Kick-off: vertical take-off mapping drone

Survey offices, agricultural colleges and university field labs ask for an aircraft that maps like a small aeroplane but needs no runway or launcher. We will sell an electric fixed-wing mapping drone with vertical take-off from our catalogue, 300 a year. It is a premium product: cost matters, but less than flying qualities and repair in the field.

What it must do:
- Take off vertically from a small clearing and hover, in wind up to 8 m/s. It may land on open mown grass, without damage to anything that turns.
- Map at 16 to 20 m/s for at least 25 minutes.
- Span 1.5 m; 2.5 kg ready to fly with the standard mapping camera; 4 g in a pull-out at that mass.
- Payload 400 g. The standard camera weighs 200 g. Its body is 60 x 40 x 36 mm, with a lens 36 mm across and 25 mm long, and it looks straight down.
- Give the pilot a live view that can be aimed through 150 degrees from side to side, and from level to straight down.
- Run on our four-cell pack: 14.8 V, 5.2 Ah, 133 x 45 x 34 mm, 450 g. Rated power is 1,190 W at 14.8 V.
- Carry our usual autopilot, 52 x 46 mm, with M3 holes on a 30.5 mm square.
- Let a person make both drives dead by hand, whatever the autopilot does, with the hand at least 300 mm from anything turning.
- Travel in an estate car: no piece over 1.1 x 0.85 x 0.4 m. One person readies it in five minutes with one key.
- Work in dry weather, 0 to 35 °C.

We have an assembly shop with benches for wiring and test. We buy from the trade's usual suppliers: machinists, sheet-metal and casting shops, plastics and foam moulders, printing bureaus, composite and tube makers, laser cutters, thermoformers and board assemblers.

# The design

**What hovering asks of 2.5 kg**

At 2.5 kg the weight is 24.5 N. To climb and steer against an 8 m/s wind I want about twice that in thrust. A 4 g pull-out loads the aircraft with 98 N. By area, each outer wing panel takes about a third, so I use 34 N, acting 390 mm from the centreline.

**One pair of propellers for both jobs**

Separate lift rotors would keep the fuselage level. But four of them, at about 100 g each with controller, propeller and boom, add 0.4 kg that is dead weight while mapping. Tilting nacelles add two loaded hinges and their drives. I fix one tractor propeller on each wing and let the whole aircraft point its nose up. Unequal thrust steers it sideways. The elevons, from 178 to 572 mm out, lie mostly in the wash of propellers that cover 193 to 497 mm, so they still work in the hover.

Standing it on its tail is the next temptation. An 8 m/s wind on 0.35 m² of wing gives 39 Pa x 0.35 x 1.2 = 16 N. At 0.2 m above the ground that needs feet about 135 mm ahead of and behind the wing. The brief allows a grass landing, so I leave the feet off: it climbs from a loose stand and glides on to a belly skid. The price is that it cannot set down from the hover. Climbing out of the hand would save the stand, but whoever held the aircraft would have blades turning 193 mm from its centreline. The stand gives no push, and the motors are started by radio with everyone clear. The stand's footing in 8 m/s wind has to be worked out, and it adds to the five minutes.

**Foreplane, and where the weight sits**

A tailplane clear of the elevons would stretch the aircraft to about 1.1 m and fill the travel limit. A fixed foreplane of 728 mm span keeps the length at 913 mm. The centre of gravity is planned at x = -526 (nose tip at 0), 27 mm ahead of the estimated neutral point. A 400 g payload moves it back by 200 g x 41 mm / 3.2 kg = 2.6 mm. The battery stops slide 10 mm each way, which trims 1.5 mm.

**Wings that come off**

A one-piece 1.5 m wing breaks the travel limit, so the panels part at the root. A carbon tube 12 x 10 x 800 runs through the fuselage into both, with an 8 x 6 tube 85 mm behind it against twist. The moment at the seam is 34 N x 228 mm = 7.8 N m. The main tube's section modulus is 88 mm³, so the stress is 88 MPa, against about 500 MPa that even fabric-laid carbon tube bears in compression.

The main tube ends 400 mm out. Beyond it a 6 x 4 carbon spar carries on, tied to the tube's sleeve by two plywood ribs 75 mm apart. About half the panel's lift acts outboard of there: 2.7 N m on 17 mm³, or 159 MPa.

A tongue with one M3 screw locks each wing. Power and signals cross in a D-sub connector whose socket floats, so the tubes take the load and not the contacts.

**Propeller drive**

Each 12 x 6 propeller needs about 0.45 N m at 9,800 rpm for an estimated 27 N. That is 460 W at the shaft. An 800 rpm/V outrunner gives about 0.012 N m per ampere, so with its idle current it draws about 39 A. That is the motor's peak torque; hovering at 3.2 kg takes 0.45 x 15.7 / 27 = 0.26 N m, against 0.38 rated. The controllers are rated at 50 A. The wing connector's contacts are rated at 40 A, which leaves almost nothing over, and two motors at 39 A would take the aircraft about 10 W past its rated power. So the controller limits the current to 38 A, which leaves 0.44 N m and about 26 N.

The motor bolts to a 2 mm aluminium plate, which sheds heat into the slipstream. The plate is screwed to a nylon sleeve bonded into the nacelle, and motor and plate come out forwards.

A blade left upright would reach 85 mm below the skid. A magnet on the shaft and an angle sensor let the controller park the blades level.

**Elevons and rudder**

In the wash at full thrust the air pressure is 26 N / 0.073 m² = 356 Pa. On the 305 mm of each elevon that lies in it, 78 mm deep, that gives about 8.5 N, taken 31 mm behind the hinge: 0.26 N m, against a servo rated at 0.35. The rudder stands outside the wash and sees 245 Pa at 20 m/s: 3.4 N x 28 mm = 0.10 N m, against 0.2. Arms and horns are both 18 mm, so the linkage is 1:1. A 3 mm carbon rod in each surface is both stiffener and hinge pin.

**Aimed camera in the nose**

Two small servos drive pan and tilt directly. Even 50 g at the pod's front, 17 mm from the axes, asks only 0.03 N m at 4 g, against 0.1 rated. A clear dome covers them and comes off with a 25 degree turn. The three-lug bayonet is held by small magnets at the sides.

**Foam shells and what stiffens them**

Laid-up composite would cost hours per aircraft. Steam-moulded foam needs tools, but 300 a year over several years can carry them, and dents are easily repaired. The bead grade is denser than EPO, so solid bodies would be too heavy. The fuselage is hollow with 4.5 mm walls, the wings with 3.3 mm, both with ribs. Shapes open along the pull of the mould or of a slide in it, and edges where mould halves shut on each other lean about 4 degrees.

Other families follow their numbers:
- Root ribs, bulkhead, mounts and gimbal pieces have wells and bosses at one or two per aircraft: laser-sintered PA12, no tools.
- Seven hinges and three horns per aircraft make 2,100 and 900 a year: moulded PA6, with bores drilled to limit play.
- Trays and spar ribs are flat: laser-cut 2 mm plywood.
- Adapters, hub caps and spinners are round: turned.

Motors, servos, tubes, propellers, radios and connectors are bought.

**Power, leads and the stop button**

The pack's plug pulls straight up under the middle hatch and is the main disconnect. A board switches and fuses each wing separately and feeds the flight controls ahead of those switches. A latching button in the left of the nose works the switches without the autopilot. Leads are made up with plugs on the bench. They are laid in one fuselage half before the other closes over them, and in the wings before their covers go on.

**Building and servicing it**

Trays, fin post and leads go into the left half, then the right half is bonded on. Root ribs, foreplane and fin follow. Each wing is built complete but for its propeller, and slides on. Three magnetic hatches open the nose electronics, the power board and battery, and the autopilot and camera. The belly window unscrews from outside.

**Landing on skid and tail**

The skid's heel is just ahead of the centre of gravity, so the aircraft rests back about 4 degrees on a bumper under the fin. With the wings level, elevons at full throw then clear the ground by about 5 mm. Half a degree of lean takes that up, so the autopilot must keep them from drooping at touchdown; that has yet to be set up. A full foam frame spreads the bumper's blow.

**Check against the brief**

- Vertical take-off and hover: missed until the stand is worked out. The thrust is 52 N against 31 N at 3.2 kg with full payload, a ratio of 1.7, short of the two I wanted. Control in 8 m/s wind has to be worked out at that ratio, then tested.
- Grass landing: not met yet, and to be tested. At 3.0 kg and a lift coefficient of 1 it touches down near 12 m/s. If parking fails, a blade strikes. Parking is therefore tried by radio on the stand before each flight; if it fails in the air, that costs at least a propeller, which the brief rules out. This stays open until folding blades or a second way to park them are worked out.
- 25 minutes at 16 to 20 m/s: to be tested, with little in hand. The pack holds 77 Wh; after climb and reserve, cruise must stay near 130 W.
- Span: met, 1,500 mm.
- Mass 2.5 kg: missed. The pieces come to an estimated 2.86 kg, and leads and glue add 0.14 kg. The foam walls are too thin to give more back. I find no cheap cure for half a kilogram, so I ask the buyer: will 3.0 kg do, with 4 g proved at that mass? My estimate leaves nothing over, so the first aircraft must be weighed against it.
- 4 g at 2.5 kg: to be tested. The carbon tubes have strength in hand even at 3.2 kg, with 113 MPa in the joiner and 204 MPa in the outer spar against those 500, but foam and glue joints are in the same path.
- Payload 400 g: balanced on paper, 24 mm ahead of the estimated neutral point, which flight must confirm; the foam ribs under its tray are to be tested. The standard camera fits: its 36 mm lens has a 37 mm hole in the pad under the camera, and ends 6.5 mm above the window.
- Live view: met, 170 degrees across and level to straight down.
- Pack and autopilot: met. The 133 mm pack passes a 140 mm hatch opening, and the autopilot's tray has M3 holes on the 30.5 mm square.
- 1,190 W at 14.8 V: not shown yet. At the worst moment, with full thrust and every servo stalled, it is 2 x 38 A x 14.8 V = 1,125 W plus about 46 W, or 1,171 W. That leaves about 20 W, or 0.7 A a side, before the converters' losses, so the limit must be set with a meter, lower if need be.
- Hand stop: met, about 390 mm ahead of the propellers.
- Travel: met for the aircraft. The largest piece is the fuselage, 913 x 728 x 338 mm, as the foreplane is glued on. The stand must be drawn to pack as small.
- Five minutes, one key: to be tested. Each wing has one screw.
- Dry, 0 to 35 °C: cooling is to be tested, with the wing contacts at 38 A, and so are thrust and endurance with the pack at 0 °C. The vents are open, so rain is excluded.
- Cost: not costed; moulds and pieces must be quoted before release.
- Flying qualities and repair in the field: to be tested. Wings, fin and motors unscrew, but how to mend the glued foreplane has to be worked out.

The model below has no stand yet, and still states 2.5 kg. I hold its release for the stand, the answer on folding or parking the blades, the quotes and the buyer's answer on mass.

design.py (build123d, millimetres) builds the pieces and their assembly, and ends with product, the parts list, where each made piece names the folder of its shop programs. Its other words: bodies: what moves as one, the first standing still; joins: how the copies of a body hold; joints: a tree, each at 0 in the pose drawn; loops: pins that close a linkage; cables: drawn only; order: each copy with the way it comes from, and how far; show: about six seconds of the product at work; yearly: how many are made in a year; spec: the ratings, loads, sizes and flows of such a product; drives: what moves each axis; tools: tool points with their payload; balances: it walks, flies, swims or balances. Part 1 of 3:

FILE: design.py
"""Twin-motor canard mapping drone of 1.5 m span, which climbs nose-up from a loose stand, hovers on its propellers, and glides on to its skid with them parked level."""

import math
from bisect import bisect
from functools import cache
from itertools import accumulate

from build123d import *


# The airframe is drawn with the nose tip at x = 0 and the wing's chord plane at z = 0; sizes are those of the left side (+y).
KEEL = 72                                  # chord plane above the sole of the skid; at rest the aircraft sits back 4 degrees on its tail bumper
DRAFT = 1
SHUT_OFF = 4                               # lean of an opening's edge where the halves of its mould shut on each other
PLAY = 0.2                                 # around mouldings that are glued in
FIT = 0.3                                  # in the holes and pockets of sintered and laser-cut pieces
EDGE, TAIL_EDGE = 3, 4.2                   # trailing edges of panels and centre section, thick enough for the beads
SHELL, WING_SHELL = 4.5, 3.3               # foam walls; hollow, as the foam is a denser grade than EPO

# Fuselage: x, half width, top, bottom, fullness, fillet into the wing
BODY = [(-98, 61, 51, -57, 2.7, 0), (-130, 66, 59, -60, 2.9, 0), (-190, 72, 67, -62, 3.2, 0), (-260, 75, 71, -63, 3.4, 0),
        (-330, 75, 72, -63, 3.4, 40), (-400, 74, 70, -60, 3.3, 85), (-470, 73, 64, -56, 3.0, 94), (-540, 72, 54, -52, 2.5, 94),
        (-620, 68, 42, -45, 2.2, 90), (-700, 60, 36, -35, 2, 80), (-780, 50, 27, -22, 2, 62), (-840, 42, 21, -12, 2, 44), (-897, 34, 16, -4, 2, 30)]
STATIONS = [-98, -120, -148, -180, -215, -250, -285, -320, -355, -388, -418, -444, -466, -484, -499, -511, -521, -529, -536, -542,
            -547, -552, -557, -562, -568, -575, -584, -596, -612, -632, -656, -684, -714, -744, -774, -802, -824, -842, -856, -869, -883, -897]
TAIL = [(-893, 0), (-890, 32), (-881, 70), (-866, 108), (-857, 140), (-855, 162)]      # trailing edge of the centre section
NOSE_X, NOSE_Z = BODY[0][0], -3
CABIN_X, CABIN_Y = (-106, -838), 152       # ends of the hollow
FRAME, FRAME_X = 5, (-300, -505, -664)     # ring frames
RIB_X = (-136, -196, -400, -536, -598)     # floor ribs; the last two carry the survey camera
FRAME_WINDOWS = [(54, 52), (54, 42), (54, 28)]                      # half width and top
SILL, LOOM_LIP = (11, 5), (30, 60)         # under the trays' ends, and over the leads on the right
PEGS, PEG_D, PEG_LENGTH = [(-300, -45), (-505, -41), (-664, 35), (-865, 6)], 5, 6
VENTS, VENT = [(-122, -60), (-720, -40)], (13, 30)                  # cooling air in and out through the belly
STIFFENER_D, STIFFENER_X, STIFFENER_Y, STIFFENER_Z = 4, (-150, -670), 58, 18
STIFFENER_LUG = (10, 15)                   # length and height; a stiffener is bonded in its groove in front, and in those of all three frames

# Hatches: front x, rear x, half width in front and behind, height and slope of the ledge
HATCHES = {"front": (-116, -270, 38, 48, 51, 5), "middle": (-323, -475, 54, 52, 51, -3), "rear": (-538, -654, 68, 70, 31, -2.5)}
HATCH_R, HATCH_GAP = 13, 0.3
LEDGE_END, LEDGE_SIDE, HATCH_RIM = 6, 14, 4
MAGNET_D, MAGNET_H = 6, 3
NOTCH_X, NOTCH_UNDER, NOTCH_D, NOTCH_DEPTH = 32, 7, 22, 2.5         # a fingertip lifts each hatch by its left edge here
NOTCH_TIP_D = 20                           # at its inner end

# Wing
HALF_SPAN, ROOT_Y, BEND_Y, BEND_R, CANT = 750, 162, 635, 60, 45
ROOT_LE, WING_TE, SWEEP = -549, -855, 16
WING_THICK, WING_CAMBER = 0.12, 0.021
TIP_ROWS = [(655, -690, 0.10), (690, -701, 0.09), (715, -712, 0.08), (735, -727, 0.07), (745, -743, 0.055), (750, -764, 0.035)]   # y, leading edge, thickness
NACELLE_X, NACELLE_Y, NACELLE_Z, NACELLE_BLEND = -546, 345, -5, 8
NACELLE = [(-548, 28), (-568, 31.5), (-597, 33), (-632, 30.5), (-667, 24), (-700, 14), (-728, 3)]      # x, radius
COVER_FRONT, COVER_REAR, COVER_TIP, COVER_LAP = 19, -781, 612, 5    # behind the leading edge, x, y, glue ledge
COVER_SEAT = [(-568, 162, -6.4), (-781, 162, -4.8), (-697, 612, -3.2)]
WING_RIBS = [(259, 8), (316, 4), (399, 8), (470, 4), (542, 4)]      # y, thickness
SPAR_Z = 4
JOINERS = {"main": (-680, 12, 800), "rear": (-765, 8, 520)}         # x, tube, length
SLEEVE_PLAY, SLEEVE_WALL = 0.2, 0.5
SPAR_D, WING_SPAR = 6, ((-709, 312, 3), (-742, 603, 3))
SPAR_RIBS, SPAR_RIB_Z = {"inner": 318, "outer": 393}, (-6, 15)      # plywood ribs that tie the spar to the main sleeve
DUCT_X, DUCT_WIDTH, DUCT_TOP = -695, 14, 9
ROOT_RIB, ROOT_RIB_X, ROOT_RIB_INSET = 2, (-588, -780), 3.9
LOCK_X, LOCK_Y, LOCK_KEY_D, TONGUE = -630, 143, 8, (14, 4)
# The wing connectors are D-sub 7W2, shell size A to DIN 41652: width, height and depth; mated, the flanges' faces stand 6.35 to 7.1 apart
PLUG_X, PLUG_FLANGE, PLUG_HOLES, PLUG_MATED = -722, (39.1, 12.5, 1), 33.3, 6.7
PLUG_SHELL, PLUG_SHEET, SOCKET_NOSE, PLUG_BACK = (26.1, 9.2, 5.9), 0.4, (24.7, 7.9, 6.2), (27.5, 10.7, 11)
PLUG_CUT_OUT, PLUG_ROOM, PLUG_WALL, PLUG_BOSS, FLOAT_BUSH = (28.8, 11.8), 0.6, 1.2, (5, 6.5), (4.4, 0.5)
ESC_X, ESC_Z, ESC_SIZE = -651, -12, (45, 24, 9)

# Control surfaces
HINGE_X, HINGE_Z, ELEVON_Y, ELEVON_CHORD = -805, 1, (178, 572), 78
RUDDER_X, RUDDER_Z, RUDDER_CHORD = -820, (41, 237), 71
FLAP_R, FLAP_GAP, FLAP_END_GAP = 6, 1, 1.5
ELEVON_THROW, RUDDER_THROW = 35, 25
HINGE_ROD, HINGE_WIDTH, HINGE_EYE, HINGE_FOOT = 3, 5, 7, (14, 14, 3.5)
GATE_POCKET = (1, 5)                       # depth and width, in the floor of a hinge's slot: the gate's vestige lies clear in it
HINGE_BORE, HORN_BORE = 3.1, 2.05          # drilled, which keeps a surface's play to about a degree
ELEVON_HINGES, RUDDER_HINGES = (380, 555), (78, 150, 222)
FAIRING_Y, FAIRING_WIDTH = 170, 10
FAIRING = [(7, 6), (0, 11), (-12, 12.5), (-28, 8), (-44, 0), (-26, -4.5), (-8, -6.5), (7, -6)]         # side view, about the hinge
ELEVON_LINK_Y, RUDDER_LINK_Z = 300, 54
LINK, ARM, ARM_THICK, PIN_D = 75, 18, 2, 2                          # a parallelogram
HORN_BASE, HORN_X, HORN_Z = (24, 12, 2.5), -17, -2
CLEVIS, CLEVIS_WIDTH, ROD_ENGAGED, ROD_THREAD = 19, 5, 8, 12
CLIP_GROOVE, CLIP_D, CLIP_THICK = 1.5, 4, 0.4                       # DIN 6799
WING_SERVO, FIN_SERVO, ARM_RISE = (30, 13, 30), (24, 8, 26), 6      # length, thickness, height
SERVO_END, SERVO_LUG = 7, 5

# Foreplane
CANARD_Z, CANARD_TIP_Y, CANARD_THICK, CANARD_CAMBER = -7, 364, 0.125, 0.02
CANARD_ROOT, CANARD_TIP = (-158, -269), (-166, -243)                # leading and trailing edge
CANARD_FILLET = (40, 78, 31)               # ahead, behind, above and below
CANARD_HOLLOW = [(55, -152, -290, 36), (100, -166, -258, 11.5), (CABIN_Y, -172, -226, 4)]
CANARD_SPAR_X, CANARD_SPAR_Z, CANARD_SPAR, CANARD_KEY_X = -188, -5.5, 560, -218

# Fin
FIN_Z, FIN_LE, FIN_TE, FIN_THICK = (10, 266), (-681, -763), -912, (21, 13)
FIN_SEAT, STRAKE_X, STRAKE_Z = ((-690, 43), (-880, 15)), -878, 29
FIN_SCREWS = [(-795, 49), (-802, 37)]
FIN_SEAM_X, FIN_SEAM_Z, FIN_SEAM = -788, 46, (1, 0.6)               # the line along the foot: its rear end, height, width and depth
POST_X, POST_Z, POST_THICK = (-788.5, -809), (-54, 57), 4           # its foot keeps the elevons off the ground at full throw
POST_SOCKET_D, POST_SOCKET_Z = 9.6, (-24, 28)                       # for the fin's spar
POST_FRAME = 10                            # a full frame behind the spar's axis is bonded to the post, and spreads the bumper's blow over the tail
FIN_SPAR_X, FIN_SPAR_Z, FIN_TAB, FIN_COVER_Y = -785, (-20, 228), 3.5, 3.2
TAB_CRADLE = (59, 82)                      # where the tab holds the spar

# Propeller drive, along its axis from the face of the nacelle
FACE, MOUNT_D, MOUNT_LENGTH, MOUNT_WALL, MOUNT_TAPER = 2, 49, 24, 1.2, 0.5
BOSS_R, BOSS_D, BOSS_LENGTH = 21.5, 5.2, 9.5                        # for the motor plate's four screws
MOTOR_D, MOTOR_LENGTH, MOTOR_BASE, SHAFT_D, SHAFT_FLAT = 35, 37, 6.5, 5, 2
MOTOR_CROSS = (19, 25)                     # four M3, set at 45 degrees
# Cooling air passes through the stator by four vents and round the bell by four slots: 500 mm2, which carries the hover's 60 W off at 11 K
VENT_D, VENT_R, AIR_SLOT_R, AIR_SLOT_ARM = 7, 12.5, (18.7, 23.3), 7.5
TROUGH_WIDTH, TROUGH_R, LEAD_R, LEAD_OUTLET = 11.6, 18.7, 21.9, (11, 5)                # a wall keeps the motor's leads off the bell
# A magnet on the shaft's rear end and an angle sensor behind it let the controller stop the blades level, and hold them so, for the landing
SHAFT_MAGNET, ANGLE_SENSOR, SENSOR_GAP, SENSOR_BRIDGE = (6, 2.5), (12, 12, 2.5), 1, (5, 1.5)
AIR_DUCT = (88, 21)                        # end and radius of the duct behind the motor
ADAPTER_GAP, ADAPTER_D, ADAPTER_LENGTH = 4, 18, 14
TOMMY_D, TOMMY_DEPTH = 3, 4.5              # a pin in one of two holes holds the shaft while the nut is turned
ADAPTER_BORE, SET_SCREW_Z = 10, 5
STUD_D, STUD_LENGTH, STUD_PLAIN, STUD_RELIEF = 6, 33, 9, (4.6, 2)   # M6
PROP_D, PROP_PITCH, PROP_HUB = 305, 152, (21, 10)
BLADE = [(8, 12, 7), (18, 14, 6.5), (35, 24, 5), (58, 31, 3.8), (85, 31, 3), (110, 26, 2.4), (132, 18, 1.8), (146, 11, 1.3), (152.5, 5, 1)]   # radius, chord, thickness
CAP_D, CAP_LENGTH, CAP_WALL, CAP_SLOT = 29, 14, 2, 16
SPINNER_D, SPINNER_LENGTH, SPINNER_TIP_R, SPINNER_ARC = 31, 40, 4.5, 110
SPINNER_BORE, SPINNER_TAPPED, SPINNER_DRILLED = (24, 8), 22, 26

# Dome and camera
DOME_LENGTH, DOME_TIP_Z, DOME_WALL, DOME_TAPER = 99, -9, 0.8, 0.16
RING_LENGTH = 10
BAYONET_D, BAYONET_LUG, BAYONET_TURN, BAYONET_ANGLES = 76, (3.5, 14), 25, (90, 210, 330)
BAYONET_FLANGE, BAYONET_STOP = 2.5, 3
DETENT_Y, DETENT_D, DETENT_H = 52, 4, 2    # a pair of magnets at each side holds the ring against its stops; they are small, as the compass lies behind them
PAN_X, PAN_Z, TILT_Z = -54, 12, -20
PAN_RANGE, TILT_RANGE = (-85, 85), (-80, 90)
MICRO_SERVO, MICRO_END, MICRO_HORN, MICRO_RISE = (20, 7.5, 17), 5, (11, 5, 1.6), 2
SADDLE = 6                                 # the bracket's cheeks on the pan servo
BRACKET_THICK, BRACKET_WIDTH, BRACKET_SCREWS = 2.5, 13, [(-8, 20), (8, 20)]
POD_X, POD_WIDTH, POD_HEIGHT, POD_R = (-14, 17), 31, 35, 9
YOKE_GAP, YOKE_THICK, YOKE_WIDTH, YOKE_Z = 0.6, 3.5, 12, 3
POD_SCREWS, POD_SEAT = [(9, 12.3), (9, -12.3), (-9, 0)], 10.5
CAMERA_X, CAMERA_BODY, LENS_D, LENS_LENGTH = 5, (10, 19), 14, 6     # M12 lens in a 14 barrel
PIVOT_D, PIVOT_LENGTH = 3, 8

# Equipment
# It puts the centre of gravity at x = -526, a tenth of the mean chord ahead of the neutral point (-553, forebody included); the battery's travel trims it by 1.5 each way
TRAY_Z, PLY, TRAY_WIDTH = -27, 2, 84
TRAYS = {"nose": (-130, -195.5), "battery": (-196.5, -504.5), "camera": (-505.5, -667)}
BATTERY_X, BATTERY, BATTERY_STRAPS, BATTERY_TRAVEL = -300, (133, 45, 34), (-255, -345), 10
STOP, STOP_FOOT, STOP_SCREW = (2.5, 30, 16), (31, 14), 16.5         # wall, slotted foot, and the screw's distance from the pack
TEE_NUT = (4.2, 10, 0.8)                   # barrel, flange and its thickness
SURVEY_X, SURVEY, SURVEY_LENS, PAD = -567, (40, 60, 36), (36, 25), 3
STRAP, STRAP_WIDTH, CAMERA_STRAP_Y, CAMERA_STRAP_WIDTH = 1, 20, 24.5, 10
WINDOW_D, WINDOW_THICK, WINDOW_Z, WINDOW_SCREW_R = 56, 1.5, -55, 24   # 6.5 under the lens, and changed from outside
WINDOW_FRAME, WINDOW_BOSS = (62, 42, 1.5), (5.4, 6)
STACK_X, STACK_HOLES, DAMPER, AUTOPILOT = -620, 30.5, 12, (52, 46, 1.6)                # autopilot pattern, M3
PORT = (4.5, 4.4, 3)                       # depth and height of the autopilot's sockets, and the height of their mouths
# The sockets: side, place along it, and width of the plug
PORTS = {**{name: ("right", 20 - 8 * k, 6) for k, name in enumerate(("telemetry", "airspeed", "receiver", "satellite", "pan", "tilt"))},
         "trigger": ("left", 20, 5), "gimbal supply": ("left", 12, 7), "supply": ("left", 2, 9), "servo supply": ("left", -13, 12),
         "left wing": ("rear", 10, 8), "rudder": ("rear", 0, 8), "right wing": ("rear", -10, 8)}
BOARD_X, BOARD, BOARD_R, SPACER = -446, (84, 72, 1.6), 3, 6
BOARD_HOLES = [(x, side * 17.5) for x in (36, -16) for side in (1, -1)]                # from the board's middle, as are its sockets
XT90_AT, XT60_AT = (33, 0), (14.4, 30.5)
SOCKETS = {"servo supply": (-37, 26), "supply": (-37, 12), "gimbal supply": (-37, -4), "survey camera": (-37, -13), "video": (-37, -22), "stop button": (34, 29)}
# Power plugs: width, thickness, pitch and diameter of the pins, height of the half on the board and of the one on the leads, and their overlap
XT90, XT60 = (21, 10, 10.9, 4.5, 20, 20, 9), (15.6, 8.2, 7.2, 4.2, 8, 16, 7.5)
SKID_X, SKID_WIDTH, SKID_Z, RUNNER = (-405, -533), 38, -56.5, 2.4   # its heel is just ahead of the centre of gravity
PITOT_X, PITOT_Y, PITOT_Z, PITOT_MAST = -230, 72, -50, 34
BUTTON_X, BUTTON_Y, BUTTON_Z, BUTTON_THREAD = -124, 49, 12, 8       # M8 x 0.75, sunk into the left of the nose, 400 ahead of the propellers
BUTTON_CUP = (21.4, 12.5, 1.2)             # diameter, depth and wall
UNITS = {"Satellite receiver": ((-148, 0), (34, 34, 12)), "Airspeed sensor": ((-176, 14), (16, 20, 9)), "Receiver": ((-176, -12), (14, 24, 6)),
         "Telemetry radio": ((-525, -18), (18, 40, 9)), "Video transmitter": ((-526, 24), (30, 30, 9))}

TRAY_TOP = TRAY_Z + PLY
BOARD_Z, LOOM_Z = TRAY_TOP + SPACER, TRAY_TOP + 4
AUTOPILOT_Z, BOARD_TOP = TRAY_TOP + DAMPER, BOARD_Z + BOARD[2]
PORT_Z = AUTOPILOT_Z + AUTOPILOT[2] + PORT[1] / 2
SERVO_X, FIN_SERVO_X = HINGE_X + LINK, RUDDER_X + LINK
ROD_LENGTH = LINK - 2 * (CLEVIS - ROD_ENGAGED)
PROP_Z = ADAPTER_GAP + ADAPTER_LENGTH
SPINNER_Z = PROP_Z + PROP_HUB[1] + CAP_WALL
BULKHEAD_X = NOSE_X + RING_LENGTH
BRACKET_Z = PAN_Z + MICRO_SERVO[2]
YOKE_Y = POD_WIDTH / 2 + YOKE_GAP
STOP_X = {way: BATTERY_X + way * (BATTERY[0] / 2 + STOP_SCREW) for way in (1, -1)}
PLUG_FLOOR = PLUG_MATED / 2 + PLUG_FLANGE[2]
PLUG_WELL = [size + 2 * (PLUG_ROOM + PLUG_WALL) for size in PLUG_FLANGE[:2]]
SENSOR_Z = -FACE - MOTOR_LENGTH - SHAFT_MAGNET[1] - SENSOR_GAP - ANGLE_SENSOR[2]
MOTOR_HOLES = [(size / 2 * math.cos(turn), size / 2 * math.sin(turn)) for size, turn in zip(2 * MOTOR_CROSS, map(math.radians, range(45, 360, 90)))]
WINDOW_SCREWS = [(WINDOW_SCREW_R * math.cos(turn), WINDOW_SCREW_R * math.sin(turn)) for turn in map(math.radians, range(60, 360, 120))]
BOSSES = [(BOSS_R * math.cos(turn), BOSS_R * math.sin(turn)) for turn in map(math.radians, range(45, 360, 90))]
STACK = [(STACK_X + i * STACK_HOLES / 2, j * STACK_HOLES / 2) for i in (1, -1) for j in (1, -1)]
SIDES = {"left": 1, "right": -1}
UP = (Align.CENTER, Align.CENTER, Align.MIN)
DOWN = (Align.CENTER, Align.CENTER, Align.MAX)


# Plain bodies and planes

def across(y, z=0.0):
    """The side view at y: x forward, z up, its normal toward -y."""
    return Plane((0, y, z), x_dir=(1, 0, 0), z_dir=(0, -1, 0))


def slab(xs, ys, zs):
    return Solid.make_box(*(abs(b - a) for a, b in (xs, ys, zs)), Plane((min(xs), min(ys), min(zs))))


def span(middle, size):
    return middle - size / 2, middle + size / 2


def bar(start, end, d):
    way = Vector(end) - Vector(start)
    return Solid.make_cylinder(d / 2, way.length, Plane(start, z_dir=way))


def groove(start, end, d, opens, depth=40):
    """A round-bottomed groove from start to end, open toward `opens`."""
    way = Vector(end) - Vector(start)
    with BuildPart() as cut:
        with BuildSketch(Plane(start, x_dir=opens, z_dir=way)):
            with Locations((depth / 2, 0)):
                SlotCenterToCenter(depth, d)
        extrude(amount=way.length)
    return cut.part


def prism(plane, corners, amount, radius=0.0, taper=0.0):
    if sum(a[0] * b[1] - a[1] * b[0] for a, b in zip(corners, corners[1:] + corners[:1])) < 0:
        corners = corners[::-1]
    with BuildPart() as body:
        with BuildSketch(plane) as outline:
            Polygon(*corners, align=None)
            if radius:
                fillet(outline.vertices(), radius)
        extrude(amount=amount, taper=taper)
    return body.part


def oblong(us, vs):
    return [(us[0], vs[0]), (us[1], vs[0]), (us[1], vs[1]), (us[0], vs[1])]


def leaning(xs, half):
    """The plan of an opening that reaches `half` from the centre line; its ends lean, so that it is longer there."""
    (rear, front), start = sorted(xs), -6
    spread = (half - start) * math.tan(math.radians(SHUT_OFF))
    return [(rear - spread, start), (front + spread, start), (front, half), (rear, half)]


def mirrored(piece):
    with BuildPart() as other:
        add(mirror(piece, Plane.XZ, mode=Mode.PRIVATE))
    return other.part


def between(rows, x):
    """The row at x, on curves that pass through the given rows and never overshoot them."""
    rates = [[(v - u) / (b[0] - a[0]) for u, v in zip(a, b)] for a, b in zip(rows, rows[1:])]
    slopes = [rates[0], *([2 * p * q / (p + q) if p * q > 0 else 0 for p, q in zip(a, b)] for a, b in zip(rates, rates[1:])), rates[-1]]
    k = next((k for k in range(len(rows) - 2) if (x - rows[k + 1][0]) / (rows[k + 1][0] - rows[k][0]) <= 0), len(rows) - 2)
    h = rows[k + 1][0] - rows[k][0]
    t = (x - rows[k][0]) / h
    return [(1 + 2 * t) * (1 - t) ** 2 * a + t * (1 - t) ** 2 * h * p + t * t * (3 - 2 * t) * b + t * t * (t - 1) * h * q
            for a, b, p, q in zip(rows[k], rows[k + 1], slopes[k], slopes[k + 1])]


def closed(points):
    """A spline through the points, shut by a straight line."""
    return Wire([Edge.make_spline(points, parameters=list(range(len(points)))), Edge.make_line(points[-1], points[0])])


# Aerofoils

def ordinate(s, chord, thick, camber, side):
    """Height of the upper (side 1) or lower (-1) skin at the share s of the chord: NACA four-digit thickness on a reflexed mean line."""
    half = 5 * thick * (0.2969 * math.sqrt(s) - 0.126 * s - 0.3516 * s ** 2 + 0.2843 * s ** 3 - 0.1036 * s ** 4) + s * EDGE / 2
    return 6.75 * camber * chord * s * (1 - s) ** 2 + side * half


def skin_line(le, te, thick, camber, side, count=14):
    return [(le + s * (te - le), ordinate(s, le - te, thick, camber, side)) for s in ((k / count) ** 2 for k in range(count + 1))]


def aerofoil_points(le, te, thick, camber=0.0):
    return skin_line(le, te, thick, camber, 1)[::-1] + skin_line(le, te, thick, camber, -1)[1:]


def aerofoil(plane, le, te, thick, camber=0.0):
    return closed([plane.from_local_coords(p) for p in aerofoil_points(le, te, thick, camber)])


def wing_le(y):
    return ROOT_LE - (y - ROOT_Y) * math.tan(math.radians(SWEEP))


def bend_span():
    """Where the bend into the tip begins and ends."""
    start = BEND_Y - BEND_R * math.tan(math.radians(CANT / 2))
    return start, start + BEND_R * math.sin(math.radians(CANT))


def wing_rise(y):
    """Height and slope of the chord plane, which bends up into the tip."""
    start, end = bend_span()
    if y > end:
        return (y - BEND_Y) * math.tan(math.radians(CANT)), math.radians(CANT)
    slope = math.asin(max(y - start, 0) / BEND_R)
    return BEND_R * (1 - math.cos(slope)), slope


# Fuselage

@cache
def body_row(x):
    return between(BODY, x)


@cache
def root_line(y, side):
    line = skin_line(wing_le(y), WING_TE, WING_THICK * (wing_le(y) - WING_TE), WING_CAMBER, side, 22)
    return [complex(*p) for p in line[:-1] + [(WING_TE, side * TAIL_EDGE / 2), (WING_TE - 60, side * TAIL_EDGE)]]


def outside_by(x, y, z):
    """How far a point lies outside the fuselage: a rounded body, filleted into the wing."""
    _, half, top, bottom, n, blend = body_row(x)
    high = top if z >= 0 else -bottom
    size = ((y / half) ** n + abs(z / high) ** n) ** (1 / n)
    body = (size - 1) * size ** (n - 1) / math.hypot((y / half) ** (n - 1) / half, abs(z / high) ** (n - 1) / high)
    if x > wing_le(y) + 130:
        return body
    line = root_line(y, 1 if z >= 0 else -1)
    feet = [((complex(x, z) - a) / (b - a), abs(b - a)) for a, b in zip(line, line[1:])]
    gap, hand = min((abs(t - min(max(t.real, 0), 1)) * step, t.imag) for t, step in feet)
    wing = max(gap if x >= line[0].real or (hand < 0) == (z >= 0) else -gap, y - ROOT_Y - 40)
    return min(body, wing) - max(blend - abs(body - wing), 0) ** 2 / (4 * max(blend, 1))


def reach(inside, far):
    """How far `inside` holds, from 0."""
    near = 0.0
    for _ in range(15):
        middle = (near + far) / 2
        near, far = (middle, far) if inside(middle) else (near, middle)
    return (near + far) / 2


def half_section(x, wall):
    """The left half of the cross-section at x, `wall` under the skin; walls thicken and meet toward the root and the trailing edge."""
    limit = CABIN_Y + min(x + 765, 0) * 1.5

    def inside(y, z):
        return outside_by(x, y, z) < -wall * (1 + (max(y - limit, 0) / 26) ** 2)

    wide = reach(lambda y: inside(y, 0) and inside(y, -1e-6), 220)
    quarters = []
    for side in (1, -1):
        steps = [wide * math.sin(math.pi / 2 * (1 - (1 - k / 48) ** 1.5)) for k in range(46)]
        fine = [Vector(x, y, side * reach(lambda h: inside(y, side * h), 90)) for y in steps] + [Vector(x, wide, 0)]
        run = [0, *accumulate((b - a).length for a, b in zip(fine, fine[1:]))]
        spots = [(bisect(run, s := run[-1] * (0.2 * k / 16 + 0.8 * math.sin(k * math.pi / 32))) - 1, s) for k in range(16)]
        quarters.append([fine[i] + (fine[i + 1] - fine[i]) * ((s - run[i]) / (run[i + 1] - run[i])) for i, s in spots])
    return closed(quarters[0] + [Vector(x, wide, 0)] + quarters[1][::-1])


def canard_stub():
    """The foreplane's root, which spreads into the fuselage's side."""
    ahead, behind, swell = CANARD_FILLET
    le, te = CANARD_ROOT
    ribs = []
    for k in range(15):
        t = k / 12
        spread = min(t, 1.06) ** 2
        points = aerofoil_points(le + ahead * spread, te - behind * spread - 9 * t, CANARD_THICK * (le - te) + 2 * swell * spread, CANARD_CAMBER * (1 - spread))
        rib = []
        for x, z in points:
            side = reach(lambda y: outside_by(x, y, CANARD_Z + z) < 0, 120) - 0.4
            rib.append(Vector(x, side + (ROOT_Y - side) * (1 - t) ** 2 if t <= 1 else side - 5 if k < 14 else 44, CANARD_Z + z))
        ribs.append(closed(rib))
    return Solid.make_loft(ribs)


@cache
def fuselage_skin():
    with BuildPart() as skin:
        add(Solid.make_loft([half_section(x, 0) for x in STATIONS]))
        with BuildSketch():
            with BuildLine():
                Spline(TAIL, tangents=[(0.04, 1), (0.04, 1)])
                Polyline(TAIL[-1], (0, ROOT_Y), (0, 300), (-950, 300), (-950, -10), (TAIL[0][0], -10), TAIL[0])
            make_face()
        extrude(amount=100, both=True, mode=Mode.SUBTRACT)
    return skin.part


@cache
def fuselage_hollow():
    return Solid.make_loft([half_section(x, SHELL) for x in STATIONS[:-4]])


def ledge_plane(name):
    front, rear, _, _, height, slope = HATCHES[name]
    return Plane(((front + rear) / 2, 0, height), x_dir=(1, 0, 0), z_dir=(0, 0, 1)).rotated((0, slope, 0))


def hatch_prism(name, end, side, start=0.0, taper=0.0, radius=HATCH_R):
    """A hatch's outline, drawn in by `end` and `side`, rising from `start` above its ledge."""
    front, rear, wide_front, wide_rear, _, _ = HATCHES[name]
    half = (front - rear) / 2 - end
    corners = [(half, side - wide_front), (half, wide_front - side), (-half, wide_rear - side), (-half, side - wide_rear)]
    return prism(ledge_plane(name).offset(start), corners, 34 - start, radius, taper)


def magnet_y(name):
    return (HATCHES[name][2] + HATCHES[name][3]) / 2 - LEDGE_SIDE + MAGNET_D / 2 + 2


def notch_plane(name):
    """On the ledge, where the finger notch crosses the hatch's edge."""
    front, rear, wide_front, wide_rear, _, _ = HATCHES[name]
    ledge, edge = ledge_plane(name), wide_front + (wide_rear - wide_front) * (0.5 - NOTCH_X / (front - rear))
    return ledge.shift_origin(ledge.from_local_coords((NOTCH_X, edge, 0)))


def finger_notch(name):
    """It tapers where it runs in under the hatch."""
    r = NOTCH_D / 2
    plane = notch_plane(name).offset(r - NOTCH_DEPTH)
    with BuildPart() as notch:
        with BuildSketch(plane):
            Polygon((0, -NOTCH_UNDER), (NOTCH_TIP_D / 2, -NOTCH_UNDER), (r, 0), (r, 45), (0, 45), align=None)
        revolve(axis=Axis(plane.origin, (0, 1, 0)))
    return notch.part


def button_bar(start, end, d):
    """Along the stop button's axis, measured outward from its shoulder."""
    return bar((BUTTON_X, BUTTON_Y + start, BUTTON_Z), (BUTTON_X, BUTTON_Y + end, BUTTON_Z), d)


def root_rib_outline(grow=0.0):
    chord, (front, rear) = ROOT_LE - WING_TE, ROOT_RIB_X
    xs = [front + grow + (rear - front - 2 * grow) * k / 6 for k in range(7)]
    upper, lower = ([(x, ordinate((ROOT_LE - x) / chord, chord, WING_THICK * chord, WING_CAMBER, side) - side * (ROOT_RIB_INSET - grow)) for x in xs] for side in (1, -1))
    with BuildSketch() as outline:
        with BuildLine():
            Spline(upper)
            Spline(lower)
            Line(upper[0], lower[0])
            Line(upper[-1], lower[-1])
        make_face()
    return outline.sketch


def fin_seat():
    (x0, z0), (x1, z1) = FIN_SEAT
    return Plane((x0, 0, z0), x_dir=(x0 - x1, 0, z0 - z1), z_dir=(z1 - z0, 0, x0 - x1))


@cache
def fuselage_outside(side):
    """A half with what is moulded from outside; both halves are drawn as left ones."""
    with BuildPart() as half:
        add(fuselage_skin())
        add(canard_stub())
        with BuildSketch(across(ROOT_Y + 1)):
            add(root_rib_outline(0.3))
        extrude(amount=1 + 2 * ROOT_RIB, mode=Mode.SUBTRACT)
        wall = (CABIN_Y - 2, ROOT_Y)
        add([bar((x, wall[0], SPAR_Z), (x, wall[1], SPAR_Z), d + 1) for x, d, _ in JOINERS.values()], mode=Mode.SUBTRACT)
        add(slab(span(PLUG_X, PLUG_WELL[0] + 2 * PLAY), wall, span(SPAR_Z, PLUG_WELL[1] + 2 * PLAY)), mode=Mode.SUBTRACT)
        add(slab(span(LOCK_X, TONGUE[0] + 5), wall, (SPAR_Z - 5, SPAR_Z + 9.5)), mode=Mode.SUBTRACT)
        add(bar((CANARD_KEY_X, ROOT_Y - PEG_LENGTH - 1, CANARD_Z + 1), (CANARD_KEY_X, ROOT_Y + 1, CANARD_Z + 1), PEG_D + 0.1), mode=Mode.SUBTRACT)
        if side > 0:
            add(bar((PITOT_X, PITOT_Y - PITOT_MAST, PITOT_Z), (PITOT_X, PITOT_Y, PITOT_Z), 6.1), mode=Mode.SUBTRACT)
            add([finger_notch(name) for name in HATCHES], mode=Mode.SUBTRACT)
            add([button_bar(0, 30, BUTTON_CUP[0] + PLAY), button_bar(-5, 1, BUTTON_CUP[0] - 7)], mode=Mode.SUBTRACT)
    return half.part


def web(x, top=90, thick=FRAME):
    """A cross wall, which thickens toward the fuselage's side."""
    return prism(across(-1), oblong(span(x, thick), (-90, top)), -CABIN_Y - 5, taper=-0.5) if top > 0 else slab(span(x, thick), (-1, 90), (-90, top))


def stiffener_groove(x):
    return groove((x + 15, STIFFENER_Y, STIFFENER_Z), (x - 15, STIFFENER_Y, STIFFENER_Z), STIFFENER_D + 0.1, (0, -1, 0))


def pegs(play=0.0, way=-1):
    return [bar((x, -way, z), (x, way * (PEG_LENGTH + 5 * play), z), PEG_D + play) for x, z in PEGS]


@cache
def fuselage_room(side):
    """All that the core forms: the cabin between its frames, the hatch wells and the openings on the centre line."""
    frame_z = WINDOW_Z + WINDOW_THICK
    with BuildPart() as room:
        add(fuselage_hollow())
        add(slab(CABIN_X, (-1, CABIN_Y), (-90, 90)), mode=Mode.INTERSECT)
        add(Solid.make_loft([aerofoil(across(y, CANARD_SPAR_Z + 0.2), le, te, thick) for y, le, te, thick in CANARD_HOLLOW], ruled=True))
        add(bar((CANARD_SPAR_X, 60, CANARD_SPAR_Z), (CANARD_SPAR_X, ROOT_Y + 1, CANARD_SPAR_Z), SPAR_D + 0.1))
        # frames, floor ribs and pads
        for x, (wide, top) in zip(FRAME_X, FRAME_WINDOWS):
            window = prism(across(-10), oblong(span(x, 30), (TRAY_Z, top)), -10 - wide)
            add(web(x) - window - stiffener_groove(x), mode=Mode.SUBTRACT)
        x = STIFFENER_X[0] - STIFFENER_LUG[0] / 2
        lug = prism(across(FRAME_WINDOWS[0][0]), oblong(span(x, STIFFENER_LUG[0]), span(STIFFENER_Z, STIFFENER_LUG[1])), -20, taper=-DRAFT)
        add(lug - stiffener_groove(x), mode=Mode.SUBTRACT)
        add(web(FIN_SPAR_X - POST_FRAME / 2, thick=POST_FRAME), mode=Mode.SUBTRACT)
        add([web(x, TRAY_Z) for x in RIB_X], mode=Mode.SUBTRACT)
        add([slab(span(x, SILL[0]), (-1, CABIN_Y), (TRAY_Z - SILL[1], TRAY_Z)) for x in (RIB_X[1], FRAME_X[1])], mode=Mode.SUBTRACT)
        if side < 0:
            add([slab(span(x, FRAME), LOOM_LIP, (LOOM_Z + 3, LOOM_Z + 3 + FRAME)) for x in FRAME_X[:2]], mode=Mode.SUBTRACT)
        add([bar((x, -1, z), (x, 80, z), PEG_D + 7) for x, z in PEGS[:3]], mode=Mode.SUBTRACT)
        add(slab((SKID_X[0] + 6, SKID_X[1] - 7), (-1, 80), (-90, SKID_Z + SHELL)), mode=Mode.SUBTRACT)
        add(slab(span(SURVEY_X, WINDOW_FRAME[0] + 8), (-1, 80), (-90, frame_z + WINDOW_FRAME[2] + 3.5)), mode=Mode.SUBTRACT)
        add(prism(fin_seat().offset(-3.5), oblong((8, -170), (-1, 60)), 20), mode=Mode.SUBTRACT)
        if side > 0:
            add(bar((PITOT_X, PITOT_Y - PITOT_MAST + 2, PITOT_Z), (PITOT_X, PITOT_Y, PITOT_Z), 14), mode=Mode.SUBTRACT)
            add(button_bar(-3.5, 30, BUTTON_CUP[0] + 7), mode=Mode.SUBTRACT)
        # hatch wells with their ledges and magnet seats
        add(slab((FRAME_X[2], HATCHES["rear"][1] - 2), (-1, CABIN_Y + 5), (FRAME_WINDOWS[2][1], 90)), mode=Mode.SUBTRACT)
        for name, (front, rear, *_) in HATCHES.items():
            ledge = ledge_plane(name)
            add(prism(ledge.offset(-MAGNET_H - 3), oblong(span(0, front - rear + 10), (-1, CABIN_Y + 5)), 40), mode=Mode.SUBTRACT)
            add(hatch_prism(name, 0, 0))
            add(hatch_prism(name, LEDGE_END, LEDGE_SIDE, -12, 0, 5))
            add(groove(ledge.from_local_coords((0, magnet_y(name), -MAGNET_H)), ledge.from_local_coords((0, magnet_y(name), 1)), MAGNET_D + 0.1, (0, -1, 0), 12))
        # nose: seats for the bulkhead and the dome's magnets
        add(bar((NOSE_X + 2, 0, NOSE_Z), (NOSE_X - 5, 0, NOSE_Z), BAYONET_D + PLAY))
        add(bar((NOSE_X, 0, NOSE_Z), (CABIN_X[0] - 3, 0, NOSE_Z), BAYONET_D - 8))
        add(groove((NOSE_X + 2, DETENT_Y, NOSE_Z), (NOSE_X - DETENT_H, DETENT_Y, NOSE_Z), DETENT_D + 0.1, (0, -1, 0), DETENT_Y / 3))
        # belly: window, skid and vents
        add(bar((SURVEY_X, 0, -70), (SURVEY_X, 0, -40), WINDOW_D + 2 * FIT))
        add(bar((SURVEY_X, 0, frame_z), (SURVEY_X, 0, frame_z + WINDOW_FRAME[2]), WINDOW_FRAME[0] + PLAY))
        add(prism(Plane.XY.offset(SKID_Z), leaning((SKID_X[0] + PLAY, SKID_X[1] - PLAY), (SKID_WIDTH + PLAY) / 2), -20))
        add([prism(Plane.XY.offset(z - 10), leaning(span(x, VENT[0]), VENT[1] / 2), 26, 4) for x, z in VENTS])
        # fin: saddle, slot for its post and way for its lead
        add(fin_skin(PLAY) & prism(fin_seat(), leaning((20, STRAKE_X - FIN_SEAT[0][0] - 2), 14), 14))
        add(slab((POST_X[0] + 0.1, POST_X[1] - 0.1), span(0, POST_THICK + 0.1), (-40, 40)))
        add(bar((FIN_SPAR_X, 0, POST_SOCKET_Z[0] - 0.1), (FIN_SPAR_X, 0, 40), POST_SOCKET_D + 0.1))
        add(bar((FIN_SERVO_X + 20, 0, 25), (FIN_SERVO_X + 20, 0, 42), 9))
    return room.part


@cache
def fuselage_half(side):
    with BuildPart() as half:
        add(fuselage_outside(side))
        add(fuselage_room(side), mode=Mode.SUBTRACT)
        add(pegs() if side > 0 else pegs(0.1, 1), mode=Mode.ADD if side > 0 else Mode.SUBTRACT)
        add(bar((LOCK_X, LOCK_Y, -30), (LOCK_X, LOCK_Y, -3), LOCK_KEY_D), mode=Mode.SUBTRACT)
    return half.part


def make_left_fuselage_half():
    return fuselage_half(1)


def make_right_fuselage_half():
    return mirrored(fuselage_half(-1))


@cache
def hatch_outside(name):
    with BuildPart() as blank:
        add(hatch_prism(name, HATCH_GAP, HATCH_GAP, 0, DRAFT, HATCH_R - HATCH_GAP))
        add(fuselage_skin(), mode=Mode.INTERSECT)
        mirror(about=Plane.XZ)
    return ledge_plane(name).to_local_coords(blank.part)


def hatch_room(name):
    ledge = ledge_plane(name)
    with BuildPart() as room:
        add(hatch_prism(name, HATCH_RIM, HATCH_RIM + 1, -1, DRAFT, HATCH_R - HATCH_RIM))
        add(Pos(0, 0, SHELL - WING_SHELL) * fuselage_hollow(), mode=Mode.INTERSECT)
        with BuildSketch(ledge.offset(-2)):
            with Locations((0, magnet_y(name) + 8)):
                SlotCenterToCenter(16, MAGNET_D + 8, rotation=90)
        extrude(amount=36, mode=Mode.SUBTRACT)
        add(bar(ledge.from_local_coords((0, magnet_y(name), -1)), ledge.from_local_coords((0, magnet_y(name), MAGNET_H)), MAGNET_D + 0.1))
        mirror(about=Plane.XZ)
    return ledge.to_local_coords(room.part)


def hatch(name):
    """Its rim lies on z = 0."""
    with BuildPart() as lid:
        add(hatch_outside(name))
        add(hatch_room(name), mode=Mode.SUBTRACT)
    return lid.part


def make_front_hatch():
    return hatch("front")


def make_middle_hatch():
    return hatch("middle")


def make_rear_hatch():
    return hatch("rear")


def make_skid():
    """Two runners on a plate, so far apart that the aircraft stands on a slope of 10 degrees."""
    front, rear = SKID_X
    with BuildPart() as skid:
        with BuildSketch(across(0)) as side:
            Polygon((rear, SKID_Z), (rear, SKID_Z - 4), (rear + 10, -KEEL), (front - 50, -KEEL), (front, SKID_Z - 3.5), (front, SKID_Z), align=None)
            fillet(side.vertices().group_by(Axis.Y)[0], 8)
        extrude(amount=SKID_WIDTH / 2, both=True)
        add(slab(SKID_X, span(0, SKID_WIDTH - 2 * RUNNER), (-KEEL, SKID_Z - RUNNER)), mode=Mode.SUBTRACT)
        with BuildSketch(Plane.XY.offset(SKID_Z)):
            with Locations(((front + rear) / 2, 0)), GridLocations(40, 0, 3, 1):
                RectangleRounded(33, SKID_WIDTH - 14, 4)
        extrude(amount=-RUNNER, mode=Mode.SUBTRACT)
    return skid.part


def make_belly_window():
    with BuildPart() as window:
        with BuildSketch():
            Circle(WINDOW_D / 2)
            with Locations(WINDOW_SCREWS):
                Circle(1.3, mode=Mode.SUBTRACT)
        extrude(amount=WINDOW_THICK)
    return window.part


def make_window_frame():
    """It lies in a groove between the fuselage's halves; the window is screwed against z = 0."""
    outer, inner, thick = WINDOW_FRAME
    with BuildPart() as frame:
        Cylinder(outer / 2, thick, align=UP)
        Cylinder(inner / 2, thick, align=UP, mode=Mode.SUBTRACT)
        with Locations(WINDOW_SCREWS):
            Cylinder(WINDOW_BOSS[0] / 2, WINDOW_BOSS[1], align=UP)
            Cylinder(0.85, WINDOW_BOSS[1], align=UP, mode=Mode.SUBTRACT)
    return frame.part


def make_button_cup():
    """It sinks the stop button below the skin, where a knock doesn't reach it; the button's shoulder bears on z = 0."""
    d, depth, wall = BUTTON_CUP
    with BuildPart() as cup:
        Cylinder(d / 2, depth, align=UP)
        chamfer(cup.edges().sort_by(Axis.Z)[0], 0.5)
        with Locations((0, 0, depth)):
            CounterBoreHole((BUTTON_THREAD + FIT) / 2, d / 2 - wall, depth - wall)
    return cup.part


# Wing

@cache
def wing_loft():
    rows = [(y, wing_le(y), WING_THICK) for y in (ROOT_Y, 400, 600, 625)] + TIP_ROWS
    ribs = []
    for y in (*range(ROOT_Y, 585, 26), 597, *range(612, 733, 10), 738, 743, 747, HALF_SPAN):
        _, le, thick = between(rows, y)
        z, slope = wing_rise(y)
        ribs.append(aerofoil(across(y, z), le, WING_TE, thick * (le - WING_TE) / math.cos(slope), WING_CAMBER * thick / WING_THICK))
    return Solid.make_loft(ribs)


def thrust_plane(side, z=0.0):
    """At a nacelle's face: z along the thrust, x along the blades."""
    return Plane((NACELLE_X + z, side * NACELLE_Y, NACELLE_Z), x_dir=(0, 1, 0), z_dir=(1, 0, 0))


@cache
def wing_outside():
    with BuildPart() as wing:
        add(wing_loft())
        with BuildSketch(Plane((0, NACELLE_Y, NACELLE_Z), x_dir=(1, 0, 0), z_dir=(0, 1, 0))):
            with BuildLine():
                Spline(NACELLE)
                Polyline(NACELLE[-1], (NACELLE[-1][0], 0), (NACELLE[0][0], 0), NACELLE[0])
            make_face()
        revolve(axis=Axis((0, NACELLE_Y, NACELLE_Z), (1, 0, 0)))
        fillet(wing.faces().sort_by(SortBy.AREA)[-1].inner_wires().edges(), NACELLE_BLEND)
        add(slab((HINGE_X + FLAP_R + FLAP_GAP, -900), (ROOT_Y - 5, ELEVON_Y[1] + FLAP_END_GAP), (-30, 30)), mode=Mode.SUBTRACT)
    return wing.part


def cover_plan(inset):
    root, tip = ROOT_Y - 2 if inset < 1 else ROOT_Y + 2 * inset, COVER_TIP - inset
    return [(wing_le(root) - COVER_FRONT - inset, root), (wing_le(tip) - COVER_FRONT - inset, tip), (COVER_REAR + inset, tip), (COVER_REAR + inset, root)]


def cover_seat():
    a, b, c = map(Vector, COVER_SEAT)
    return Plane(a, x_dir=a - b, z_dir=(c - a).cross(b - a))


def cover_prism(inset):
    with BuildPart() as recess:
        add(prism(Plane.XY.offset(-50), cover_plan(inset), 60))
        split(bisect_by=cover_seat(), keep=Keep.BOTTOM)
    return recess.part


def sleeve_d(name):
    return JOINERS[name][1] + SLEEVE_PLAY + 2 * SLEEVE_WALL


def servo_plan(size, x, play):
    """Ends of a servo's case along x, and of its lugs."""
    case = (x - SERVO_END - play, x - SERVO_END + size[0] + play)
    return case, (case[0] - SERVO_LUG, case[1] + SERVO_LUG)


def servo_pockets():
    case, lugs = servo_plan(WING_SERVO, SERVO_X, PLAY)
    top, deep = ELEVON_LINK_Y - ARM_RISE, (-30, HINGE_Z + WING_SERVO[1] / 2)
    return [slab(case, (top - WING_SERVO[2] - PLAY, top + PLAY), deep), slab(lugs, (top - 7.5, top - 4.5), deep),
            slab(span(SERVO_X, 30), (top, top + 11), deep), slab(span(SERVO_X + 8, 8), (top - WING_SERVO[2] - 16, top), deep)]


def wing_bays(side):
    """The rooms between the ribs, up to the wall of the upper (side 1) or lower (-1) skin."""
    case, _ = servo_plan(WING_SERVO, SERVO_X, 4)
    with BuildPart() as bays:
        add(prism(Plane.XY.offset(-12 * side), cover_plan(COVER_LAP), 40 * side, 4))
        add(Pos(0, 0, -side * WING_SHELL) * wing_loft(), mode=Mode.INTERSECT)
        add([slab((-560, -800), span(y, thick), (-30, 30)) for y, thick in WING_RIBS], mode=Mode.SUBTRACT)
        add(slab(case, (WING_RIBS[0][0], ELEVON_LINK_Y - ARM_RISE - 1), (-30, 30)), mode=Mode.SUBTRACT)
    return bays.part


@cache
def wing_room():
    """What opens downward: the cover's recess, the bays, and the grooves."""
    with BuildPart() as room:
        add(wing_bays(1))
        add(cover_prism(0))
        add(servo_pockets())
        for name, (x, _, length) in JOINERS.items():
            add(groove((x, ROOT_Y - 2, SPAR_Z), (x, length / 2 + 0.2, SPAR_Z), sleeve_d(name) + 0.1, (0, 0, -1), 20))
        add(groove(*WING_SPAR, SPAR_D + 0.1, (0, 0, -1), 20))
        add(slab(span(DUCT_X, DUCT_WIDTH), (WING_RIBS[0][0] - 12, WING_RIBS[1][0] + 6), (-20, DUCT_TOP)))
        add(slab(span(PLUG_X, PLUG_WELL[0] + 2 * PLAY), (ROOT_Y - 2, ROOT_Y + 14), (-20, SPAR_Z + PLUG_WELL[1] / 2 + PLAY)))
    return room.part


def mount_cone(play, length):
    """The mount's outside, about the thrust axis."""
    with BuildPart() as cone:
        with BuildSketch(Plane.XY.offset(-FACE)):
            Circle(MOUNT_D / 2 + play)
        extrude(amount=-length, taper=MOUNT_TAPER)
    return cone.part


def motor_bore(ahead=1.0):
    """The mount's seat in the nacelle, with a shoulder for its sleeve and grooves that key its two arms, and the air duct behind it."""
    r, seat, (end, duct) = MOUNT_D / 2 + 0.1, FACE + MOUNT_LENGTH, AIR_DUCT
    with BuildPart() as bore:
        add(mount_cone(0.1, end - FACE - 8) & slab(span(0, TROUGH_WIDTH + 2 * MOUNT_WALL + PLAY), (-r - 1, r + 1), (-end, 1 - seat)))
        add(slab((-r, r), (0, r + 1), (-end, SENSOR_Z - SENSOR_BRIDGE[1] - 0.5)), mode=Mode.SUBTRACT)
        with BuildSketch(Plane.XZ):
            Polygon((0, -end), (duct, -end), (r - MOUNT_WALL - 0.3, -seat), (r - MOUNT_LENGTH * math.tan(math.radians(MOUNT_TAPER)) + 0.05, -seat),
                    (r + 0.05, -FACE), (r + 0.05, ahead - FACE), (0, ahead - FACE), align=None)
        revolve(axis=Axis.Z)
    return thrust_plane(1).from_local_coords(bore.part)


def hinge_slot(place, width, gated=True):
    """The foot stops on the slot's floor, on both sides of the pocket for its gate."""
    (length, _, thick), (deep, wide) = HINGE_FOOT, GATE_POCKET
    face = FLAP_R + FLAP_GAP
    with BuildPart() as slot:
        add(slab((face - 1, face + length), span(0, width + PLAY), span(0, thick + 0.1)))
        if gated:
            add(slab((face, face + length + deep), span(0, wide), span(0, thick + 0.1)))
    return place * slot.part


def elevon_place(side, y):
    return Pos(HINGE_X, side * y, HINGE_Z)


def wing_hinge_slots():
    return [hinge_slot(elevon_place(1, FAIRING_Y), FAIRING_WIDTH, gated=False), *(hinge_slot(elevon_place(1, y), HINGE_FOOT[1]) for y in ELEVON_HINGES)]


@cache
def make_left_wing():
    with BuildPart() as wing:
        add(wing_outside())
        add(wing_room(), mode=Mode.SUBTRACT)
        add(motor_bore(), mode=Mode.SUBTRACT)
        add(wing_hinge_slots(), mode=Mode.SUBTRACT)
    return wing.part


def make_right_wing():
    return mirrored(make_left_wing())


@cache
def wing_cover_outside():
    length, width, _ = ESC_SIZE
    with BuildPart() as cover:
        add(wing_outside())
        add(cover_prism(PLAY), mode=Mode.INTERSECT)
        add(servo_pockets()[:3], mode=Mode.SUBTRACT)
        add(slab((ESC_X + length, ESC_X - length / 2 - 6), span(NACELLE_Y, width + 2 * PLAY), (-50, ESC_Z)), mode=Mode.SUBTRACT)
        add(prism(Plane.XY.offset(-50), oblong((ESC_X - length / 2 - 4, DUCT_X - DUCT_WIDTH / 2 - 1), (WING_RIBS[1][0] + 2, NACELLE_Y + 10)), 60, 5), mode=Mode.SUBTRACT)
    return cover.part


@cache
def make_left_wing_cover():
    with BuildPart() as cover:
        add(wing_cover_outside())
        add(wing_bays(-1), mode=Mode.SUBTRACT)
    return cover.part


def make_right_wing_cover():
    return mirrored(make_left_wing_cover())

def spar_rib(name):
    """It lies flat, with the wing's z along y. Its closed holes pass the outer spar's load to the main sleeve."""
    (x0, y0, z), (x1, y1, _) = WING_SPAR
    spar, main = x0 + (x1 - x0) * (SPAR_RIBS[name] + PLY / 2 - y0) / (y1 - y0), JOINERS["main"][0]
    with BuildPart() as rib:
        with BuildSketch() as outline:
            Polygon(*oblong((round(spar) - 11, main + 16), SPAR_RIB_Z), align=None)
            fillet(outline.vertices(), 3)
            with Locations((main, SPAR_Z)):
                Circle((sleeve_d("main") + PLAY) / 2, mode=Mode.SUBTRACT)
            with Locations((spar, z)):
                Circle((SPAR_D + FIT) / 2, mode=Mode.SUBTRACT)
            if name == "inner":
                with Locations((DUCT_X - 0.5, SPAR_Z)):
                    RectangleRounded(11, 11, 3, mode=Mode.SUBTRACT)        # for the controller's leads
        extrude(amount=PLY)
    return rib.part


def make_inner_spar_rib():
    return spar_rib("inner")


def make_outer_spar_rib():
    return spar_rib("outer")


def d_shell(width, height):
    """The keyed outline of a D-sub connector; width is measured over its round corners."""
    corner, flank = 2, 80
    with BuildSketch() as shell:
        Trapezoid(width + 2 * corner * (1 / math.tan(math.radians(flank / 2)) - 1), height, flank)
        fillet(shell.vertices(), corner)
    return shell.sketch


def root_rib(way, holes):
    """One of the two ribs that meet at the wing's root: way is 1 for the wing's, and -1 for the fuselage's. Its connector is screwed to the floor of a well."""
    seam, (boss, boss_length) = ROOT_Y - ROOT_RIB, PLUG_BOSS
    well = across(seam, SPAR_Z).shift_origin((PLUG_X, seam, SPAR_Z))
    with BuildPart() as rib:
        with BuildSketch(across(seam)):
            add(root_rib_outline())
            for (x, _, _), d in zip(JOINERS.values(), holes):
                with Locations((x, SPAR_Z)):
                    Circle(d / 2, mode=Mode.SUBTRACT)
            with Locations((LOCK_X + 26, SPAR_Z + 1), (LOCK_X - 26, SPAR_Z + 1)):
                RectangleRounded(21, 16, 6, mode=Mode.SUBTRACT)
        extrude(amount=-way * ROOT_RIB)
        chamfer([e for e in rib.edges().filter_by(GeomType.CIRCLE) if e.is_closed], 0.4)
        with BuildSketch(well):
            RectangleRounded(*PLUG_WELL, 2)
        extrude(amount=-way * (PLUG_FLOOR + 1.5))
        with BuildSketch(well):
            with GridLocations(PLUG_HOLES, 0, 2, 1):
                Circle(boss / 2)
        extrude(amount=-way * (PLUG_FLOOR + boss_length))
        with BuildSketch(well):
            RectangleRounded(*(size - 2 * PLUG_WALL for size in PLUG_WELL), 1.5)
        extrude(amount=-way * PLUG_FLOOR, mode=Mode.SUBTRACT)
        with BuildSketch(well):
            add(d_shell(*PLUG_CUT_OUT))
            with GridLocations(PLUG_HOLES, 0, 2, 1):
                Circle(0.85)
        extrude(amount=-way * (PLUG_FLOOR + boss_length), mode=Mode.SUBTRACT)
    return rib.part


@cache
def make_left_wing_rib():
    with BuildPart() as rib:
        add(root_rib(1, [sleeve_d(name) + FIT for name in JOINERS]))
        with BuildSketch(Plane.XY.offset(SPAR_Z)) as tongue:
            Polygon(*oblong(span(LOCK_X, TONGUE[0]), (LOCK_Y - 7, ROOT_Y - 1)), align=None)
            chamfer(tongue.vertices().group_by(Axis.Y)[0], 3)
            with Locations((LOCK_X, LOCK_Y)):
                Circle(1.7, mode=Mode.SUBTRACT)
        extrude(amount=TONGUE[1] / 2, both=True)
        chamfer(rib.faces().sort_by(Axis.Y)[0].edges().filter_by(Axis.X), 1)
    return rib.part


def make_right_wing_rib():
    return mirrored(make_left_wing_rib())


@cache
def make_left_root_rib():
    face = ROOT_Y - ROOT_RIB
    with BuildPart() as rib:
        add(root_rib(-1, [d + FIT for _, d, _ in JOINERS.values()]))
        add(slab(span(LOCK_X, TONGUE[0] + 4), (LOCK_Y - 6, face - 1), (SPAR_Z - 4, SPAR_Z + 8)))
        add(slab(span(LOCK_X, TONGUE[0] + 2 * FIT), (LOCK_Y - 8, face + 1), (SPAR_Z - TONGUE[1] / 2 - 0.6, SPAR_Z + TONGUE[1] / 2 + 0.02)), mode=Mode.SUBTRACT)
        add([bar((LOCK_X, LOCK_Y, -10), (LOCK_X, LOCK_Y, 20), 3.4), bar((LOCK_X, LOCK_Y, -10), (LOCK_X, LOCK_Y, SPAR_Z), 6.5)], mode=Mode.SUBTRACT)
        add(bar((LOCK_X, LOCK_Y, SPAR_Z + 4), (LOCK_X, LOCK_Y, 20), 4), mode=Mode.SUBTRACT)       # M3 insert
    return rib.part


def make_right_root_rib():
    return mirrored(make_left_root_rib())


# Foreplane

@cache
def canard_outside():
    with BuildPart() as panel:
        ends = ((ROOT_Y, CANARD_ROOT), (CANARD_TIP_Y, CANARD_TIP))
        add(Solid.make_loft([aerofoil(across(y, CANARD_Z), le, te, CANARD_THICK * (le - te), CANARD_CAMBER) for y, (le, te) in ends]))
        add(bar((CANARD_KEY_X, ROOT_Y - PEG_LENGTH, CANARD_Z + 1), (CANARD_KEY_X, ROOT_Y + 2, CANARD_Z + 1), PEG_D))
    return panel.part


def canard_groove():
    return groove((CANARD_SPAR_X, ROOT_Y - 1, CANARD_SPAR_Z), (CANARD_SPAR_X, CANARD_SPAR / 2 + 0.2, CANARD_SPAR_Z), SPAR_D + 0.1, (0, 0, -1), 10)


@cache
def make_left_canard():
    with BuildPart() as panel:
        add(canard_outside())
        add(canard_groove(), mode=Mode.SUBTRACT)
    return panel.part


def make_right_canard():
    return mirrored(make_left_canard())


# Fin

@cache
def fin_skin(grow=0.0):
    return Solid.make_loft([aerofoil(Plane.XY.offset(z), le + grow, FIN_TE, thick + 2 * grow) for z, le, thick in zip(FIN_Z, FIN_LE, FIN_THICK)])


def rudder_place(z):
    return Location(Plane((RUDDER_X, 0, z), x_dir=(1, 0, 0), z_dir=(0, -1, 0)))


@cache
def fin_outside():
    with BuildPart() as fin:
        add(fin_skin())
        split(bisect_by=fin_seat())
        face, top = RUDDER_X + FLAP_R + FLAP_GAP, RUDDER_Z[1] + FLAP_END_GAP
        add(prism(across(20), [(face, top), (-930, top), (-930, 0), (STRAKE_X, 0), (STRAKE_X, STRAKE_Z - 3), (face, STRAKE_Z + 7)], 40), mode=Mode.SUBTRACT)
        with BuildSketch(across(20)):              # the front corner is eased
            with BuildLine():
                corner = Spline((FIN_LE[1] + 6, FIN_Z[1] - 13), (FIN_LE[1] - 8, FIN_Z[1] - 3), (FIN_LE[1] - 36, FIN_Z[1] + 0.5))
                Polyline(corner @ 1, (FIN_LE[1] + 6, FIN_Z[1] + 8), corner @ 0)
            make_face()
        extrude(amount=40, mode=Mode.SUBTRACT)
        add(slab((FIN_SEAM_X, FIN_LE[0]), (-20, 20), span(FIN_SEAM_Z, FIN_SEAM[0])) - fin_skin(-FIN_SEAM[1]), mode=Mode.SUBTRACT)
        add([bar((x, -20, z), (x, -POST_THICK / 2 - FIN_TAB + 1, z), 6.5) for x, z in FIN_SCREWS], mode=Mode.SUBTRACT)
    return fin.part


def fin_cover_prism(inset):
    front, rear, waist = FIN_SPAR_X + 9 - inset, POST_X[1] - 1 + inset, FIN_SPAR_X - 9 + inset
    top, step = FIN_SPAR_Z[1] + 5 - inset, POST_Z[1] + 8 - inset
    return prism(across(20), [(front, 10), (front, top), (waist, top), (waist, step), (rear, step), (rear, 10)], 20 - FIN_COVER_Y)


def tab_outline(grow=0.0):
    front, rear, top = FIN_SPAR_X + 6 + grow, POST_X[1] - grow, TAB_CRADLE[1] + grow
    return [(front, 31 - 60 * grow), (front, top), (FIN_SPAR_X - 6 - grow, top), (FIN_SPAR_X - 6 - grow, POST_Z[1] + 4 + grow), (rear, POST_Z[1] + 4 + grow), (rear, 31 - 60 * grow)]


@cache
def fin_room():
    """What opens to the left: recesses for cover, tab, spar and servo."""
    case, lugs = servo_plan(FIN_SERVO, FIN_SERVO_X, PLAY)
    foot, deep = RUDDER_LINK_Z + ARM_RISE, (-FIN_SERVO[1] / 2, 20)
    with BuildPart() as room:
        add(fin_cover_prism(0))
        add(prism(across(10), tab_outline(PLAY), 10 + POST_THICK / 2 + FIN_TAB))
        add(groove((FIN_SPAR_X, 0, TAB_CRADLE[0]), (FIN_SPAR_X, 0, FIN_SPAR_Z[1] + PLAY), SPAR_D + 0.1, (0, 1, 0), 10))
        add([slab(case, deep, (foot - PLAY, foot + FIN_SERVO[2] + PLAY)), slab(lugs, deep, (foot + 4.5, foot + 7.5))])
        add(slab(span(FIN_SERVO_X, 22), (-4.6, 20), (foot - 10, foot)))
        add(slab((case[1] - 1, case[1] + 7), (-3, 20), (30, foot + FIN_SERVO[2] - 2)))
    return room.part


def fin_hinge_slots():
    return [hinge_slot(rudder_place(z), HINGE_FOOT[1]) for z in RUDDER_HINGES]


def make_fin():
    with BuildPart() as fin:
        add(fin_outside())
        add(fin_room(), mode=Mode.SUBTRACT)
        add(fin_hinge_slots(), mode=Mode.SUBTRACT)
    return fin.part
